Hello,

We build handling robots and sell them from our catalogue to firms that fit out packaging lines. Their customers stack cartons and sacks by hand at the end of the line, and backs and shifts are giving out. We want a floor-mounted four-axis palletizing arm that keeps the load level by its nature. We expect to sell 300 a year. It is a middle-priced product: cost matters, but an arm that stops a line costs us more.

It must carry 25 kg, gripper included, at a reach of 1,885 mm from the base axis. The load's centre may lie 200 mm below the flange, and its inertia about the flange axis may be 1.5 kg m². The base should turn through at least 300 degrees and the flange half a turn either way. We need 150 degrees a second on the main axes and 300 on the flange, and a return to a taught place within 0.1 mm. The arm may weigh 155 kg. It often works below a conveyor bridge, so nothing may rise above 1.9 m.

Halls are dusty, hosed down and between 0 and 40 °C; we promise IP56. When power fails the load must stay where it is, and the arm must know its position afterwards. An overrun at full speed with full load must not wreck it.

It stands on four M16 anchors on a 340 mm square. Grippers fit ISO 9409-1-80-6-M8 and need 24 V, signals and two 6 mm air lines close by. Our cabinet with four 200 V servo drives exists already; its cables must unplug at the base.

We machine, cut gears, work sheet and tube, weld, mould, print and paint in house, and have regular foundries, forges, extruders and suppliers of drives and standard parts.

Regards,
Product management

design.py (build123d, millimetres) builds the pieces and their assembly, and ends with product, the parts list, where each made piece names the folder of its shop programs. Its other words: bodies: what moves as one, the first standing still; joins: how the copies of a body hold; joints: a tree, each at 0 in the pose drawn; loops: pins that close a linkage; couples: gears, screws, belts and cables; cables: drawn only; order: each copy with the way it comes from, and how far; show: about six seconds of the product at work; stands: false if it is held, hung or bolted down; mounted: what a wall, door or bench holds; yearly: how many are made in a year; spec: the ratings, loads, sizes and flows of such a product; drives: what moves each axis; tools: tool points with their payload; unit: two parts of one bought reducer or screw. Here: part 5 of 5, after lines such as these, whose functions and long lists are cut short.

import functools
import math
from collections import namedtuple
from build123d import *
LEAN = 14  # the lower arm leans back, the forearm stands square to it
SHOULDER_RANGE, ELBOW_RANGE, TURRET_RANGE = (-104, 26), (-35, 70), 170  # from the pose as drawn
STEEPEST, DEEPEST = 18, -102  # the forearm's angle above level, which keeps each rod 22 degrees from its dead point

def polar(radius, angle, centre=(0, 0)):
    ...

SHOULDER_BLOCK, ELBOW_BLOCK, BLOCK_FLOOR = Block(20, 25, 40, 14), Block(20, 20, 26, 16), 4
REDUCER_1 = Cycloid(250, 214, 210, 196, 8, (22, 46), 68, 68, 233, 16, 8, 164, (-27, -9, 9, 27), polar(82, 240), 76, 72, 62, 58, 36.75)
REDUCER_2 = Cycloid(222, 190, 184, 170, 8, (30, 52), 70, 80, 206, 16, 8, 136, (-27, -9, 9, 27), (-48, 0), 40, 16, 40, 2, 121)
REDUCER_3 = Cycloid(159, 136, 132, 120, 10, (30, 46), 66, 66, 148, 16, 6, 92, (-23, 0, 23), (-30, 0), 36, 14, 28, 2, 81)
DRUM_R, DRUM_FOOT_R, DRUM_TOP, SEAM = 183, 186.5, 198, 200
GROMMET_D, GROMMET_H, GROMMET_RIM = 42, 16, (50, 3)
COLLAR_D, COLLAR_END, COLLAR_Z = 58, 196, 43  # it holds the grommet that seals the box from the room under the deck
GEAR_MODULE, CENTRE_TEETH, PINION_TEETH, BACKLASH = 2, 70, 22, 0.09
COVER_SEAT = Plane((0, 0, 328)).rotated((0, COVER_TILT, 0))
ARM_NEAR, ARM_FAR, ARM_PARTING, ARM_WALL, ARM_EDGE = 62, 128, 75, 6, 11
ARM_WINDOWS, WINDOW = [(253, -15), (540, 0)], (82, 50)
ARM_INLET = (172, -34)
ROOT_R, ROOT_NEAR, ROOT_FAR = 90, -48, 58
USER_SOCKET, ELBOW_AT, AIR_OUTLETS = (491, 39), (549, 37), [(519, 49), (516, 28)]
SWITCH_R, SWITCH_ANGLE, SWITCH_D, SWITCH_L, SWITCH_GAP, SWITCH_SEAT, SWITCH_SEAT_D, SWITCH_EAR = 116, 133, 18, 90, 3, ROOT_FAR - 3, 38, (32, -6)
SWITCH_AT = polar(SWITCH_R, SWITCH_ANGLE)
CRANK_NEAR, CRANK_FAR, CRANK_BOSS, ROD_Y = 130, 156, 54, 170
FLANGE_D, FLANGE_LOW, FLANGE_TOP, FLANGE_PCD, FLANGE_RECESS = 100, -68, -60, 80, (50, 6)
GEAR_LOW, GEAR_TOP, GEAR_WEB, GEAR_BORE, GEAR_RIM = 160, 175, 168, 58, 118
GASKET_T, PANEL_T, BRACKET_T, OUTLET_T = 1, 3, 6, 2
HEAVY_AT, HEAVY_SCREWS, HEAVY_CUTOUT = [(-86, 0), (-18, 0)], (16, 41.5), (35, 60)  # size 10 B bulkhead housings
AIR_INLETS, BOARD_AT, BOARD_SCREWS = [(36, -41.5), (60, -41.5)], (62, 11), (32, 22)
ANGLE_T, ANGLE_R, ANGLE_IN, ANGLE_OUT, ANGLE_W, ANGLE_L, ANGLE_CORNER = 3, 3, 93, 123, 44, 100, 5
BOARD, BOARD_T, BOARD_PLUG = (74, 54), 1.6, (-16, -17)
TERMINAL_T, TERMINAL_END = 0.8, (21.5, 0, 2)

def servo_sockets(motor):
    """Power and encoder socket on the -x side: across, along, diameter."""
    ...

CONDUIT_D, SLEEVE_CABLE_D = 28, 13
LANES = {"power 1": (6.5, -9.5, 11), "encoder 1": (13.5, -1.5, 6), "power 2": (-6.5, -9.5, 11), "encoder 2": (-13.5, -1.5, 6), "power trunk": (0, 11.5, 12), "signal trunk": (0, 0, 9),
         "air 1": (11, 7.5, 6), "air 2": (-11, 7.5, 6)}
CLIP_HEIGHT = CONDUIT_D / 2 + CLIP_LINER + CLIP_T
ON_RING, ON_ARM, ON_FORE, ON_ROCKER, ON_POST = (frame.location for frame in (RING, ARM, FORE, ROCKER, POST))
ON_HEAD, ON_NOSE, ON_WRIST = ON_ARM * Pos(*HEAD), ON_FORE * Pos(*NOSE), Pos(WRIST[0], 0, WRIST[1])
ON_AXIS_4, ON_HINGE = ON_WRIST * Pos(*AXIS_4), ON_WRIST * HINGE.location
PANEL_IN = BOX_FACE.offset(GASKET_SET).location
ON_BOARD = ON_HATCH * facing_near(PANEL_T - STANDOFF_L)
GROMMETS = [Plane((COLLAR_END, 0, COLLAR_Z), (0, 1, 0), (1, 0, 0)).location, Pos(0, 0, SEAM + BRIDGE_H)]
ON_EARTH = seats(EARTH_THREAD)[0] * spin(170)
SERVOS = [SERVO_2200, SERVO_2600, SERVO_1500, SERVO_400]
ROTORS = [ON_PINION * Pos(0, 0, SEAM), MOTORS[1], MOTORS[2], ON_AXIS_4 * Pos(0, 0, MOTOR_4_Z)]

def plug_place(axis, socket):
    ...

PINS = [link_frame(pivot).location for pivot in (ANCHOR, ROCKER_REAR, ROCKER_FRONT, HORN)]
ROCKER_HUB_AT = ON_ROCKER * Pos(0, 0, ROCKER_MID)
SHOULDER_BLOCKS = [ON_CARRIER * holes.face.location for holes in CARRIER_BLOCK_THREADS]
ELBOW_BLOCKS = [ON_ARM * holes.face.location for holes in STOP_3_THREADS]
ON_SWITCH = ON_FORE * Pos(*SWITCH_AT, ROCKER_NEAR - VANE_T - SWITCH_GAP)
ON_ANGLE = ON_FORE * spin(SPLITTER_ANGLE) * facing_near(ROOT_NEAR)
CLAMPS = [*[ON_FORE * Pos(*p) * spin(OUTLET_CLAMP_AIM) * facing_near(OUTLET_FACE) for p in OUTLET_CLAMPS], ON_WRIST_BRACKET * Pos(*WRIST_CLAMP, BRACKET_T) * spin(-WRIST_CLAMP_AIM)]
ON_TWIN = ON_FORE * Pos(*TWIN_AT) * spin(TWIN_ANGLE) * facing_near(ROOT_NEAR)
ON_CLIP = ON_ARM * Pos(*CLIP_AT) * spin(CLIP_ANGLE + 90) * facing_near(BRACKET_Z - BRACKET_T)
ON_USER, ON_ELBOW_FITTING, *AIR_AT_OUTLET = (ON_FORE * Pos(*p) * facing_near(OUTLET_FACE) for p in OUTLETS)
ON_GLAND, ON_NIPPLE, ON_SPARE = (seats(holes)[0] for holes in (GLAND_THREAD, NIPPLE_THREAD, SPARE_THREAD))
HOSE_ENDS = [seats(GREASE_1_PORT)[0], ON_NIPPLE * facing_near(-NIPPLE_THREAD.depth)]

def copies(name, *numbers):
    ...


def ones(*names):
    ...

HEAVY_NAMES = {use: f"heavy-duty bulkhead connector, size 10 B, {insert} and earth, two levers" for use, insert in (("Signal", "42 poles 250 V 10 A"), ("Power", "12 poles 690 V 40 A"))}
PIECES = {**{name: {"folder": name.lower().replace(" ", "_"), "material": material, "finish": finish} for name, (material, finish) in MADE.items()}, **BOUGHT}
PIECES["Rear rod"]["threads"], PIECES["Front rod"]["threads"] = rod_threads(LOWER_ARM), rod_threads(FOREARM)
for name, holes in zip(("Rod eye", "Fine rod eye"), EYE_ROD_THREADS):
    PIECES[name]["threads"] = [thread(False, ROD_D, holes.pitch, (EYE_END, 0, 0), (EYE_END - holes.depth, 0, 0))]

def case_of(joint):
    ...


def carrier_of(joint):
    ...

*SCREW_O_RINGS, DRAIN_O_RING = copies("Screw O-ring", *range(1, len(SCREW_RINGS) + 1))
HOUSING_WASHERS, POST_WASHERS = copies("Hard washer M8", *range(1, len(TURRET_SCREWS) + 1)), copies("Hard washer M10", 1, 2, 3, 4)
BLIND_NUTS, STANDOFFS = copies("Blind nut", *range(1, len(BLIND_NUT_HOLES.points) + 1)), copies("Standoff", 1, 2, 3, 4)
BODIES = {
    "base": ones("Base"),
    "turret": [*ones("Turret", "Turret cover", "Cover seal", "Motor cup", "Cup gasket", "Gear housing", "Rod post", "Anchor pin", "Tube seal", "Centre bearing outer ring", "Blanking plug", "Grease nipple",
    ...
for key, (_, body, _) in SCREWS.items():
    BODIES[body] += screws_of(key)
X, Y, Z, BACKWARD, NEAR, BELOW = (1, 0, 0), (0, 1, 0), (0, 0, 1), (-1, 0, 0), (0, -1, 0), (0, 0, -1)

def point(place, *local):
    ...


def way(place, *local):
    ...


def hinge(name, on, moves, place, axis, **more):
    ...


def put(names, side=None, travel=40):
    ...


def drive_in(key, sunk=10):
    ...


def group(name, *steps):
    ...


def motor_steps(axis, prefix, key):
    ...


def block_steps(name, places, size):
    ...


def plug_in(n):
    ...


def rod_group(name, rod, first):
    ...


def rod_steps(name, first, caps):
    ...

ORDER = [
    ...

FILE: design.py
    group("motor 2", *motor_steps(1, "Shoulder motor", "Key 6x28-2"), put(ones("Shoulder input gear"), Y), put(ones("Set screw M6x6"), way(ROTORS[1], -1, 0, 0), 10), put(["Motor O-ring-2"], Y, 110)),
    put(["@motor 2"], NEAR, 130), drive_in("motor 2"),
    group("lower arm", put(ones("Lower arm")), put(SCREW_O_RINGS, NEAR), put(copies("Diamond pin", 4, 5), NEAR), *block_steps("Stop block", ELBOW_BLOCKS, ELBOW_BLOCK), plug_in(4), put(ones("Buffer foot", "Buffer rubber"), NEAR),
          put(ones("Conduit bracket"), NEAR), drive_in("conduit bracket"), put(ones("Conduit clip"), NEAR), drive_in("clip")),
    put(["@lower arm"], Y, 80), put(ones("Hub ring"), Y, 60), drive_in("hub"), plug_in(3),
    group("shoulder stop", put(ones("Stop carrier")), *block_steps("Shoulder block", SHOULDER_BLOCKS, SHOULDER_BLOCK)), put(["@shoulder stop"], X, 80), drive_in("stop carrier", 15),
    group("reducer 3", put(case_of("Elbow") + carrier_of("Elbow")), put(ones("Elbow case O-ring"), NEAR), put(ones("Elbow output O-ring"), Y)),
    group("motor 3", *motor_steps(2, "Elbow motor", "Key 6x28-3"), put(ones("Elbow input gear"), Y), put(["Set screw M6x6-2"], way(ROTORS[2], -1, 0, 0), 10), put(["Motor O-ring-3"], Y, 140)),
    group("forearm", put(ones("Forearm")), put(["@reducer 3"], Y, 80), drive_in("case 3"), put(ones("Plate O-ring"), NEAR), put(ones("Motor plate"), NEAR), put(["@motor 3"], NEAR, 140), drive_in("motor 3"), plug_in(5),
          put(ones("Level switch"), Y, 25), put(ones("Switch nut"), Y, 80)),
    put(["@forearm"], NEAR, 80), put(ones("Stub shaft"), Y), drive_in("head"),
    group("rocker", put(ones("Rocker")), put(["Taper outer ring-1"], NEAR), put(ones("Bearing spacer"), Y), put(["Taper outer ring-2"], Y), put(["Taper inner ring-1"], NEAR), put(ones("Pivot seal"), NEAR),
          put(copies("Rod pin", 1, 2), NEAR, 60), put(ones("Switch vane"), NEAR), drive_in("vane")),
    put(["@rocker"], Y, 70), put(["Taper inner ring-2"], Y), put(ones("Thick washer M10"), Y), drive_in("stub"),
    put(["Spigot O-ring-2"], Y), put(ones("Rocker cap"), Y), drive_in("rocker cap"),
    group("motor 4", *motor_steps(3, "Wrist motor", "Key 5x16-1"), put(ones("Wrist motor O-ring"), BELOW)),
    group("reducer 4", put(ones("Circular spline", "Flexspline")), put(ones("Wrist case O-ring"), Z)),
    group("output ring", put(ones("Output ring")), put(["Flange dowel-1"], Z), put(["Flange dowel-2"], BELOW)),
    group("wrist", put(ones("Wrist")), put(["@motor 4"], Z, 70), drive_in("motor 4"), put(ones("Wave generator"), BELOW), put(ones("Thick washer M5"), BELOW), drive_in("wave generator"),
          put(["@reducer 4"], BELOW), drive_in("case 4"), put(["@output ring"], BELOW), put(ones("Tool flange"), BELOW), drive_in("flange"),
          *[put([name], NEAR) for name in ("Taper outer ring-3", "Taper inner ring-3", "Pivot seal-2")],
          *[put([name], Y) for name in ("Bearing spacer-2", "Taper outer ring-4", "Taper inner ring-4", "Pivot seal-3")], put(["Rod pin-3"], NEAR, 56)),
    put(["@wrist"], (-1, 0, 1), 100), put(ones("Wrist shaft"), NEAR, 115), put(ones("Wrist sleeve"), Y), drive_in("pivot"), drive_in("sleeve"),
    group("post", put(ones("Rod post")), put(ones("Anchor pin"), NEAR, 56), drive_in("anchor pin")),
    put(["Dowel-2", "Diamond pin-2"], Y), put(["@post"], Y), put(POST_WASHERS, Y, 10), drive_in("post"),
    rod_group("rear rod", "Rear rod-1", 1), *rod_steps("rear rod", 1, "rear caps"),
    rod_group("front rod", "Front rod-1", 3), *rod_steps("front rod", 3, "front caps"),
    put(ones("Conduit fitting"), Y), put(ones("Grease nipple"), NEAR), put(ones("Blanking plug"), way(ON_SPARE), 15),
    put(ones("Elbow bracket"), NEAR), drive_in("elbow bracket"), put(ones("Harness splitter"), way(ON_ANGLE, *X)), drive_in("splitter"), put(copies("Lock nut M5", 1, 2), way(ON_ANGLE, *BACKWARD), 12),
    put(ones("Twin clamp", "Twin clamp cover"), NEAR), drive_in("twin clamp"),
    group("outlet", put(ones("Outlet plate")), put(copies("Coupling O-ring", 3, 4), NEAR), put(ones("Tool socket", "Conduit elbow") + copies("Air coupling", 3, 4), NEAR), put(ones("Socket nut", "Elbow nut") + copies("Coupling nut", 3, 4), Y)),
    put(["@outlet"], NEAR), drive_in("outlet"), *[put(copies("Cable clamp", n) + copies("Clamp cover", n), NEAR) for n in (1, 2)], drive_in("outlet clamps"),
    put(ones("Wrist bracket"), NEAR), drive_in("wrist bracket"), put(["Cable clamp-3", "Clamp cover-3"], NEAR), drive_in("wrist clamp"),
    group("panel", put(ones("Connector plate")), put(BLIND_NUTS, BACKWARD), put(copies("Connector gasket", 1, 2) + copies("Coupling O-ring", 1, 2), X),
          *[put(ones(f"{use} connector") + copies(f"{use} lever", 1, 2), X) for use in HEAVY_NAMES], drive_in("heavy", 50),
          put(copies("Air coupling", 1, 2), X), put(copies("Coupling nut", 1, 2), BACKWARD)),
    group("hatch", put(ones("Battery hatch")), put(STANDOFFS, X), put(ones("Battery board"), BACKWARD), drive_in("board")),
    put(ones("Earth terminal"), X), put(ones("Spring washer M6"), X), drive_in("earth"),
    put(ones("Box gasket"), X), put(["@panel"], X, 150), drive_in("panel"), put(ones("Hatch gasket"), X), put(["@hatch"], X), drive_in("hatch"),
    put(ones("Cup gasket"), NEAR, 190), put(ones("Motor cup"), NEAR, 190), drive_in("cup"),
    put(ones("Cover seal"), way(COVER_SEAT.location), 90), put(ones("Turret cover"), way(COVER_SEAT.location), 90), drive_in("cover", 60),
]
PRESSED = [*[(f"Taper outer ring-{n}", hub) for n, hub in enumerate(("Rocker-1", "Rocker-1", "Wrist-1", "Wrist-1"), 1)], ("Pivot seal-1", "Rocker-1"), ("Pivot seal-2", "Wrist-1"), ("Pivot seal-3", "Wrist-1"),
           ("Tube seal-1", "Gear housing-1"), ("Centre bearing outer ring-1", "Gear housing-1"), ("Stop sleeve-1", "Stop pin-1"), ("Cable guard-1", "Cable tube-1"),
           *[(f"{pin}-{n}", link) for pin, link in (("Dowel", "Turret-1"), ("Flange dowel", "Output ring-1")) for n in (1, 2)],
           *[(f"Diamond pin-{n}", link) for n, link in enumerate(["Turret-1"] * 2 + ["Base-1"] + ["Lower arm-1"] * 2, 1)],
           ("Harness grommet-1", "Base-1"), ("Harness grommet-2", "Harness bridge-1"), *[(name, "Connector plate-1") for name in BLIND_NUTS],
           *[(name, "Battery hatch-1") for name in STANDOFFS]]  # the grommets are only squeezed in, nuts and standoffs are clinched
GLUED = [("Seam seal-1", "Base-1"), ("Cover seal-1", "Turret-1"), ("Centre bearing inner ring-1", "Centre shaft-1")]  # the ring with a retaining compound that lets go again

WORLD = Location()


def via(body, place, at, heading):
    return [body, point(place, *at), way(place, *heading)]


def cable(d, *through, finish="black rubber"):
    return {"d": d, "finish": finish, "through": list(through)}


def into_plug(body, axis, socket):
    d = servo_sockets(SERVOS[axis])[socket][2]
    return via(body, plug_place(axis, socket), (1.7 * d, 0, 0.62 * d), BACKWARD)


# Between its two grommets the harness lies loose: it loops round under the deck and rises through the guard. These 0.95 m take the turret's 170 degrees at 180 degrees a metre
LOOP_R, LOOP_Z, LOOP_RISE = 62.5, 24, 55
LOOP_FROM = COLLAR_END - GROMMET_H
LOOP = [(COLLAR_END + GROMMET_RIM[1], 0, COLLAR_Z, 180), (LOOP_FROM, 0, COLLAR_Z, 180), (LOOP_FROM - LOOP_R, -LOOP_R, COLLAR_Z - 2, 270), (LOOP_FROM - 2 * LOOP_R, -2 * LOOP_R, LOOP_Z + 4, 180),
        (0, -2 * LOOP_R, LOOP_Z, 180), (-2 * LOOP_R, 0, LOOP_Z, 90), (-2 * LOOP_R, LOOP_RISE, LOOP_Z, 90), (-LOOP_R, LOOP_RISE + LOOP_R, LOOP_Z, 0), (0, LOOP_RISE, LOOP_Z, 270)]  # x, y, z, heading


# In the connector box each line lies in one coil, which gives it 150 or more of slack: the plate is wired, and later opened, at that distance from the box
COIL_STEPS = 12
COILS = {  # centre x and y, radius, first and last height, first heading, angle turned
    "power 1": (256, 26, 34, 62, 25, 130, -290), "power 2": (255, 33, 35, 81, 33, 175, -375), "power trunk": (256, 31, 37, 98, 52, 145, -310),
    "encoder 1": (271, -49, 22, 76, 62, 115, -300), "encoder 2": (274, -84, 25, 71, 46, 165, 360), "signal trunk": (277, -44, 29, 90, 47, 160, -405),
    "air 1": (307, -67, 19, 37, 48, 265, 250), "air 2": (268, 81, 22, 27, 20, 165, -335), "earth": (273, 36, 13, 100, 110, 265, 325),
}


def service_coil(line):
    *centre, radius, z0, z1, first, turn = COILS[line]
    climb = (z1 - z0) / (radius * math.radians(abs(turn)))
    stations = [(first + turn * k / COIL_STEPS, z0 + (z1 - z0) * k / COIL_STEPS) for k in range(COIL_STEPS + 1)]
    return [via("base", WORLD, (*polar(radius, heading - math.copysign(90, turn), centre), z), (*polar(1, heading), climb)) for heading, z in stations]


def up_the_tube(start, line):
    """From the connector plate through coil, loop and axis 1 to the top of the bridge."""
    *lane, _ = LANES[line]
    stations = [Plane(at, (*polar(1, heading + 90), 0), (*polar(1, heading), 0)).location for *at, heading in LOOP] + [Pos(0, 0, LOOP_Z + LOOP_RISE)]
    return [via("base", PANEL_IN, start, BELOW), *service_coil(line), *[via("base", station, (*lane, 0), Z) for station in stations],
            *[via("turret", GROMMETS[1], (*lane, z), Z) for z in (-GROMMET_H, GROMMET_RIM[1])]]

def down_from_cup(x):
    """Through the way between the turret's hollow and the cup"""
    return [via("turret", WORLD, (x, -43, 350), Z), via("turret", WORLD, (x, -43, 384), Z)]


def into_conduit(across, high):
    return via("turret", ON_GLAND, (across, high, -14), Z)


def through_twin(side):
    return [via("forearm", ON_ANGLE, (ANGLE_IN + 21, 16, 61.5 + side), Y), via("forearm", ON_FORE, (42, 104, -100 - 0.8 * side), (1, -0.25, 0.3)),
            via("forearm", ON_TWIN, (-8, side, 15), X), via("forearm", ON_TWIN, (8, side, 15), X)]


def into_bulkhead(place):
    return via("forearm", place, (0, 0, -13), Z)


SIGNAL_AT, POWER_AT = (x for x, _ in HEAVY_AT)
THROUGH_ARM = (81, 19, -60)
# Supply, all from the controller's cabinet, where the drives with their overload trips and the two-channel stop relay stand; the stop cuts the drives and the brake rail
# Power connector, 40 A a pole: four drive outputs, 200 V three-phase, 11 A (33 A peak) to motor 1, 13 A (39 A) to motor 2, 8 A (24 A) to motor 3, 2.8 A (8.4 A) to motor 4; earth, to the lug in the base and to each motor
#   motors 1 and 2 with their brakes: an 11 mm cable each, 4 x 2.5 + 2 x 0.5 mm2; motors 3 (1.5 mm2) and 4 (0.75 mm2) with theirs: the 12 mm trunk, then a 9 mm and a 6 mm cable
# Signal connector, 10 A a pole: the brake rail, 24 V 3 A; four encoder inputs with their 5 V 0.6 A rail; the tool's 24 V 2 A with six signals; the level switch's 24 V 30 mA, and its two outputs to the stop relay
#   encoders 1 and 2: a 6 mm shielded cable each; encoders 3 and 4, the level switch and the tool socket: the 9 mm trunk, then 6 mm and 5 mm cables
# Battery board: 3.6 V, 0.2 mA, to all four encoders through the signal connector; with the power off, its capacitor holds them for 20 minutes while the cell is changed
# Each line is made up and tested with its motor's plug, and is drawn in by its other end, whose crimped contacts then click into the insert; a new line follows the old one through the loop
CABLE_RUNS = [
    cable(11, *up_the_tube((POWER_AT + 7, -20, -14), "power 1"), via("turret", WORLD, (-2, -45, 304), (-0.1, -1, 0)), via("turret", WORLD, (34, -79, 296), (1, 0, -0.1)), into_plug("turret", 0, 0)),
    cable(6, *up_the_tube((SIGNAL_AT + 8, -20, -14), "encoder 1"), via("turret", WORLD, (12, -42, 328), (0, -1, 0.3)), into_plug("turret", 0, 1), finish="green rubber"),
    cable(11, *up_the_tube((POWER_AT + 7, -6, -14), "power 2"), via("turret", WORLD, (-52, -18, 305), (-1, -0.15, 0)), via("turret", WORLD, (-160, -38, 303), (-1, -0.1, 0)), *down_from_cup(-211), into_plug("turret", 1, 0)),
    cable(6, *up_the_tube((SIGNAL_AT + 8, -8, -14), "encoder 2"), via("turret", WORLD, (-48, -5, 293), (-1, -0.1, 0)), via("turret", WORLD, (-180, -26, 306), (-1, -0.2, 0.5)), *down_from_cup(-239), into_plug("turret", 1, 1), finish="green rubber"),
    cable(12, *up_the_tube((POWER_AT + 7, 8, -14), "power trunk"), via("turret", WORLD, (-38, 36, 308), (-0.85, 0.5, 0)), via("turret", WORLD, (-84, 72, 298), (-0.7, 0.7, -0.2)), into_conduit(5, 0)),
    cable(9, *up_the_tube((SIGNAL_AT + 8, 4, -14), "signal trunk"), via("turret", WORLD, (-38, 32, 319), (-0.7, 0.7, 0)), via("turret", WORLD, (-80, 88, 306), (-0.6, 0.7, -0.4)), into_conduit(-6, 0), finish="green rubber"),
    *[cable(6, *up_the_tube((*inlet, PANEL_T - 13), lane), via("turret", WORLD, over, (-0.7, 0.7, climb)), into_conduit(-2.5, high), finish="blue plastic")
      for inlet, lane, over, climb, high in zip(AIR_INLETS, ("air 1", "air 2"), ((-12, 60, 318), (-44, 42, 292)), (0.3, 0), (7.5, -7.5))],
    cable(4, via("base", ON_BOARD, (*BOARD_PLUG, BOARD_T + 8), Z), via("base", WORLD, (250, 40, 118), BACKWARD), via("base", WORLD, (214, 0, 118), NEAR), via("base", WORLD, (256, -52, 112), (1, -0.5, -0.2)),
          via("base", PANEL_IN, (SIGNAL_AT, 20, -14), Z), finish="red plastic"),  # its slack lets the hatch hang outside the box
    cable(4, via("base", ON_EARTH, TERMINAL_END, X), *service_coil("earth"), via("base", PANEL_IN, (POWER_AT - 8, 18, -14), Z), finish="yellow plastic"),
    cable(6, via("turret", HOSE_ENDS[0], (0, 0, 14), Z), via("turret", WORLD, (-24, -88, 250), (0.6, -1, -0.1)), via("turret", HOSE_ENDS[1], (0, 0, 14), BELOW), finish="white plastic"),  # grease hose
    cable(CONDUIT_D, via("turret", ON_GLAND, (0, 0, 12), Z), via("turret", ON_GLAND, (0, 0, 34), Z), via("turret", WORLD, (-84, 290, 405), (-0.15, 0, 1)),
          via("lower arm", ON_ARM, (ARM_INLET[0] - 27, ARM_INLET[1] - 6, ARM_FAR + 17), THROUGH_ARM), via("lower arm", ON_ARM, (*ARM_WINDOWS[0], ARM_NEAR + 3), THROUGH_ARM),
          via("lower arm", ON_CLIP, (0, 9, CLIP_HEIGHT), Y), via("lower arm", WORLD, (136, 24, 1101), (0.32, -0.44, 0.84)),
          via("forearm", ON_ANGLE, (ANGLE_IN + 21, -16, 61.5), Y)),  # 630 from clip to splitter: with the elbow on its closing stop, bends of R84 need 603
    *[cable(d, via("forearm", ON_ANGLE, (ANGLE_IN + 9, -16, z), NEAR), into_plug("forearm", 2, k)) for k, (d, z) in enumerate(((9, 43), (6, 80)))],
    cable(5, via("forearm", ON_ANGLE, (ANGLE_IN + 26, -10, 38.5), BELOW), via("forearm", ON_FORE, (*SWITCH_AT, ROOT_NEAR + 10), Z), via("forearm", ON_SWITCH, (0, 0, -SWITCH_L), Z)),
    cable(SLEEVE_CABLE_D, *through_twin(-7.5), via("forearm", ON_FORE, (196, 34, -40), (1, -0.1, 0.7)), via("forearm", ON_FORE, (300, 40, 12), X), via("forearm", ON_FORE, (ELBOW_AT[0] - 50, ELBOW_AT[1], 17), X),
          into_bulkhead(ON_ELBOW_FITTING), via("forearm", ON_ELBOW_FITTING, (0, 0, 14), Z)),
    cable(SLEEVE_CABLE_D, *through_twin(7.5), via("forearm", ON_FORE, (196, 18, -40), (1, -0.1, 0.7)), via("forearm", ON_FORE, (290, 22, -4), X), via("forearm", ON_FORE, (400, 30, -4), X)),
    *[cable(5 if place is ON_USER else 6, via("forearm", ON_FORE, (400, 30 + dy, -4 + dz), X), via("forearm", ON_FORE, (at[0] - 28, at[1], high - 6), X), into_bulkhead(place), finish=finish)
      for (dy, dz), high, at, place, finish in zip(((0, -3.5), (3, 2), (-3, 2)), (0, 4, 4), (USER_SOCKET, *AIR_OUTLETS), (ON_USER, *AIR_AT_OUTLET), ("green rubber", "blue plastic", "blue plastic"))],
    cable(SLEEVE_CABLE_D, via("forearm", ON_ELBOW_FITTING, (1, 0, 15), X), via("forearm", CLAMPS[0], (0, 0, 15), X), via("forearm", CLAMPS[1], (8, 0, 15), X),
          via("forearm", CLAMPS[1], (45, 0, 23), (1, 0, 0.38)), via("wrist", CLAMPS[2], (45, 0, 19), (-1, 0, -0.18)),  # a bow gives it slack for the wrist's swing
          via("wrist", CLAMPS[2], (8, 0, 15), BACKWARD), via("wrist", CLAMPS[2], (-10, 0, 15), BACKWARD)),
    *[cable(d, via("wrist", CLAMPS[2], (-10, 0, 15), BACKWARD), via("wrist", ON_WRIST, (x, -72 - off, 44), (-0.3, 0.7, 0.7)), into_plug("wrist", 3, k)) for k, (d, off, x) in enumerate(((6, -3, -117), (5, 3, -130)))],
]

product = {
    "name": "Four-axis palletizing robot, 25 kg, 1885 mm",
    "yearly": 300,
    "pieces": PIECES,
    "bodies": BODIES,
    "joins": [*([*pair, "press"] for pair in PRESSED), *([*pair, "glue"] for pair in GLUED)],
    "joints": [
        hinge("turret", "base", "turret", Pos(0, 0, SEAM), Z, range=[-TURRET_RANGE, TURRET_RANGE]),
        # The controller also keeps the forearm between 18 above and 102 below level, and the level switch cuts the drives at 19 above; "after" only says where the links clear each other over a whole range
        hinge("shoulder", "turret", "lower arm", ON_RING, Y, range=SHOULDER_RANGE, after={"elbow": DEEPEST - LEAN - SHOULDER_RANGE[0]}),
        hinge("elbow", "lower arm", "forearm", ON_FORE, Y, range=ELBOW_RANGE, after={"shoulder": -ELBOW_RANGE[1]}),
        hinge("wrist", "forearm", "wrist", ON_WRIST, Y),
        hinge("flange", "wrist", "flange", ON_AXIS_4, Z, range=[-360, 360]),
        hinge("rocker", "lower arm", "rocker", ROCKER_HUB_AT, Y),
        hinge("rear rod", "turret", "rear rod", PINS[0] * Pos(0, 0, ROD_Y), Y),
        hinge("front rod", "rocker", "front rod", PINS[2] * Pos(0, 0, ROD_Y), Y),
        hinge("centre gear", "turret", "centre gear", Pos(0, 0, GEAR_LOW), Z),
        hinge("turret rotor", "turret", "rotor 1", ROTORS[0], Z),
        hinge("shoulder rotor", "turret", "rotor 2", ROTORS[1], Y),
        hinge("elbow rotor", "forearm", "rotor 3", ROTORS[2], Y),
        hinge("flange rotor", "wrist", "rotor 4", ROTORS[3], Z),
    ],
    "loops": [{"between": ["rear rod", "rocker"], "at": point(PINS[1], 0, 0, ROD_Y), "axis": Y}, {"between": ["front rod", "wrist"], "at": point(PINS[3], 0, 0, ROD_Y), "axis": Y}],
    "couples": [
        {"follows": "centre gear", "drive": "turret", "ratio": -REDUCER_1.ratio, "between": ones("Centre shaft", "Turret reducer carrier"), "unit": True},
        {"follows": "turret rotor", "drive": "centre gear", "ratio": -CENTRE_TEETH / PINION_TEETH, "between": ones("Pinion", "Centre gear")},
        {"follows": "shoulder rotor", "drive": "shoulder", "ratio": REDUCER_2.ratio, "between": ones("Shoulder input gear", "Shoulder reducer carrier"), "unit": True},
        {"follows": "elbow rotor", "drive": "elbow", "ratio": -REDUCER_3.ratio, "between": ones("Elbow input gear", "Elbow reducer carrier"), "unit": True},
        {"follows": "flange rotor", "drive": "flange", "ratio": -50, "between": ones("Wave generator", "Flexspline"), "unit": True},
    ],
    "drives": [  # the lesser of the reducer's rating and the motor's torque through the gearing, which loses a fifth or more
        # Reducer 1 bears 3920 N m of tipping moment in service: weight, a full-speed swing and 5 rad/s2 of the shoulder make 2520 N m together at the worst
        {"joint": "turret", "by": ones("Main motor stator", "Main motor rotor"), "rated": 785, "peak": 2340, "speed": 172, "brake": True},
        {"joint": "shoulder", "by": ones("Shoulder motor stator", "Shoulder motor rotor"), "rated": 965, "peak": 1960, "speed": 172, "brake": True},
        {"joint": "elbow", "by": ones("Elbow motor stator", "Elbow motor rotor"), "rated": 365, "peak": 1030, "speed": 212, "brake": True},
        {"joint": "flange", "by": ones("Wrist motor stator", "Wrist motor rotor"), "rated": 39, "peak": 98, "speed": 350, "brake": True},
    ],
    "tools": [{"on": "Tool flange-1", "at": point(ON_AXIS_4, 0, 0, FLANGE_LOW), "payload_kg": 25}],
    "cables": CABLE_RUNS,
    "order": ORDER,
    "show": [
        {"move": {"shoulder": -55, "elbow": 8}, "seconds": 1.1},
        {"move": {"shoulder": -22, "elbow": 2}, "seconds": 0.8},
        {"move": {"turret": 110, "flange": 180}, "seconds": 1.3},
        {"move": {"shoulder": -78, "elbow": 48}, "seconds": 1.1},
        {"move": {"shoulder": -20, "elbow": 5}, "seconds": 0.9},
        {"move": {"turret": 0, "shoulder": 0, "elbow": 0, "flange": 0}, "seconds": 1.2},
    ],
    "stands": False,
    "mounted": ones("Base"),
    "spec": {"grams": 155000, "ip": 56, "loads": [{"on": "Tool flange-1", "newtons": 245, "way": BELOW}], "mates": [["Tool flange-1", "PCD 80"], ["Base-1", "holes 340"]]},
}
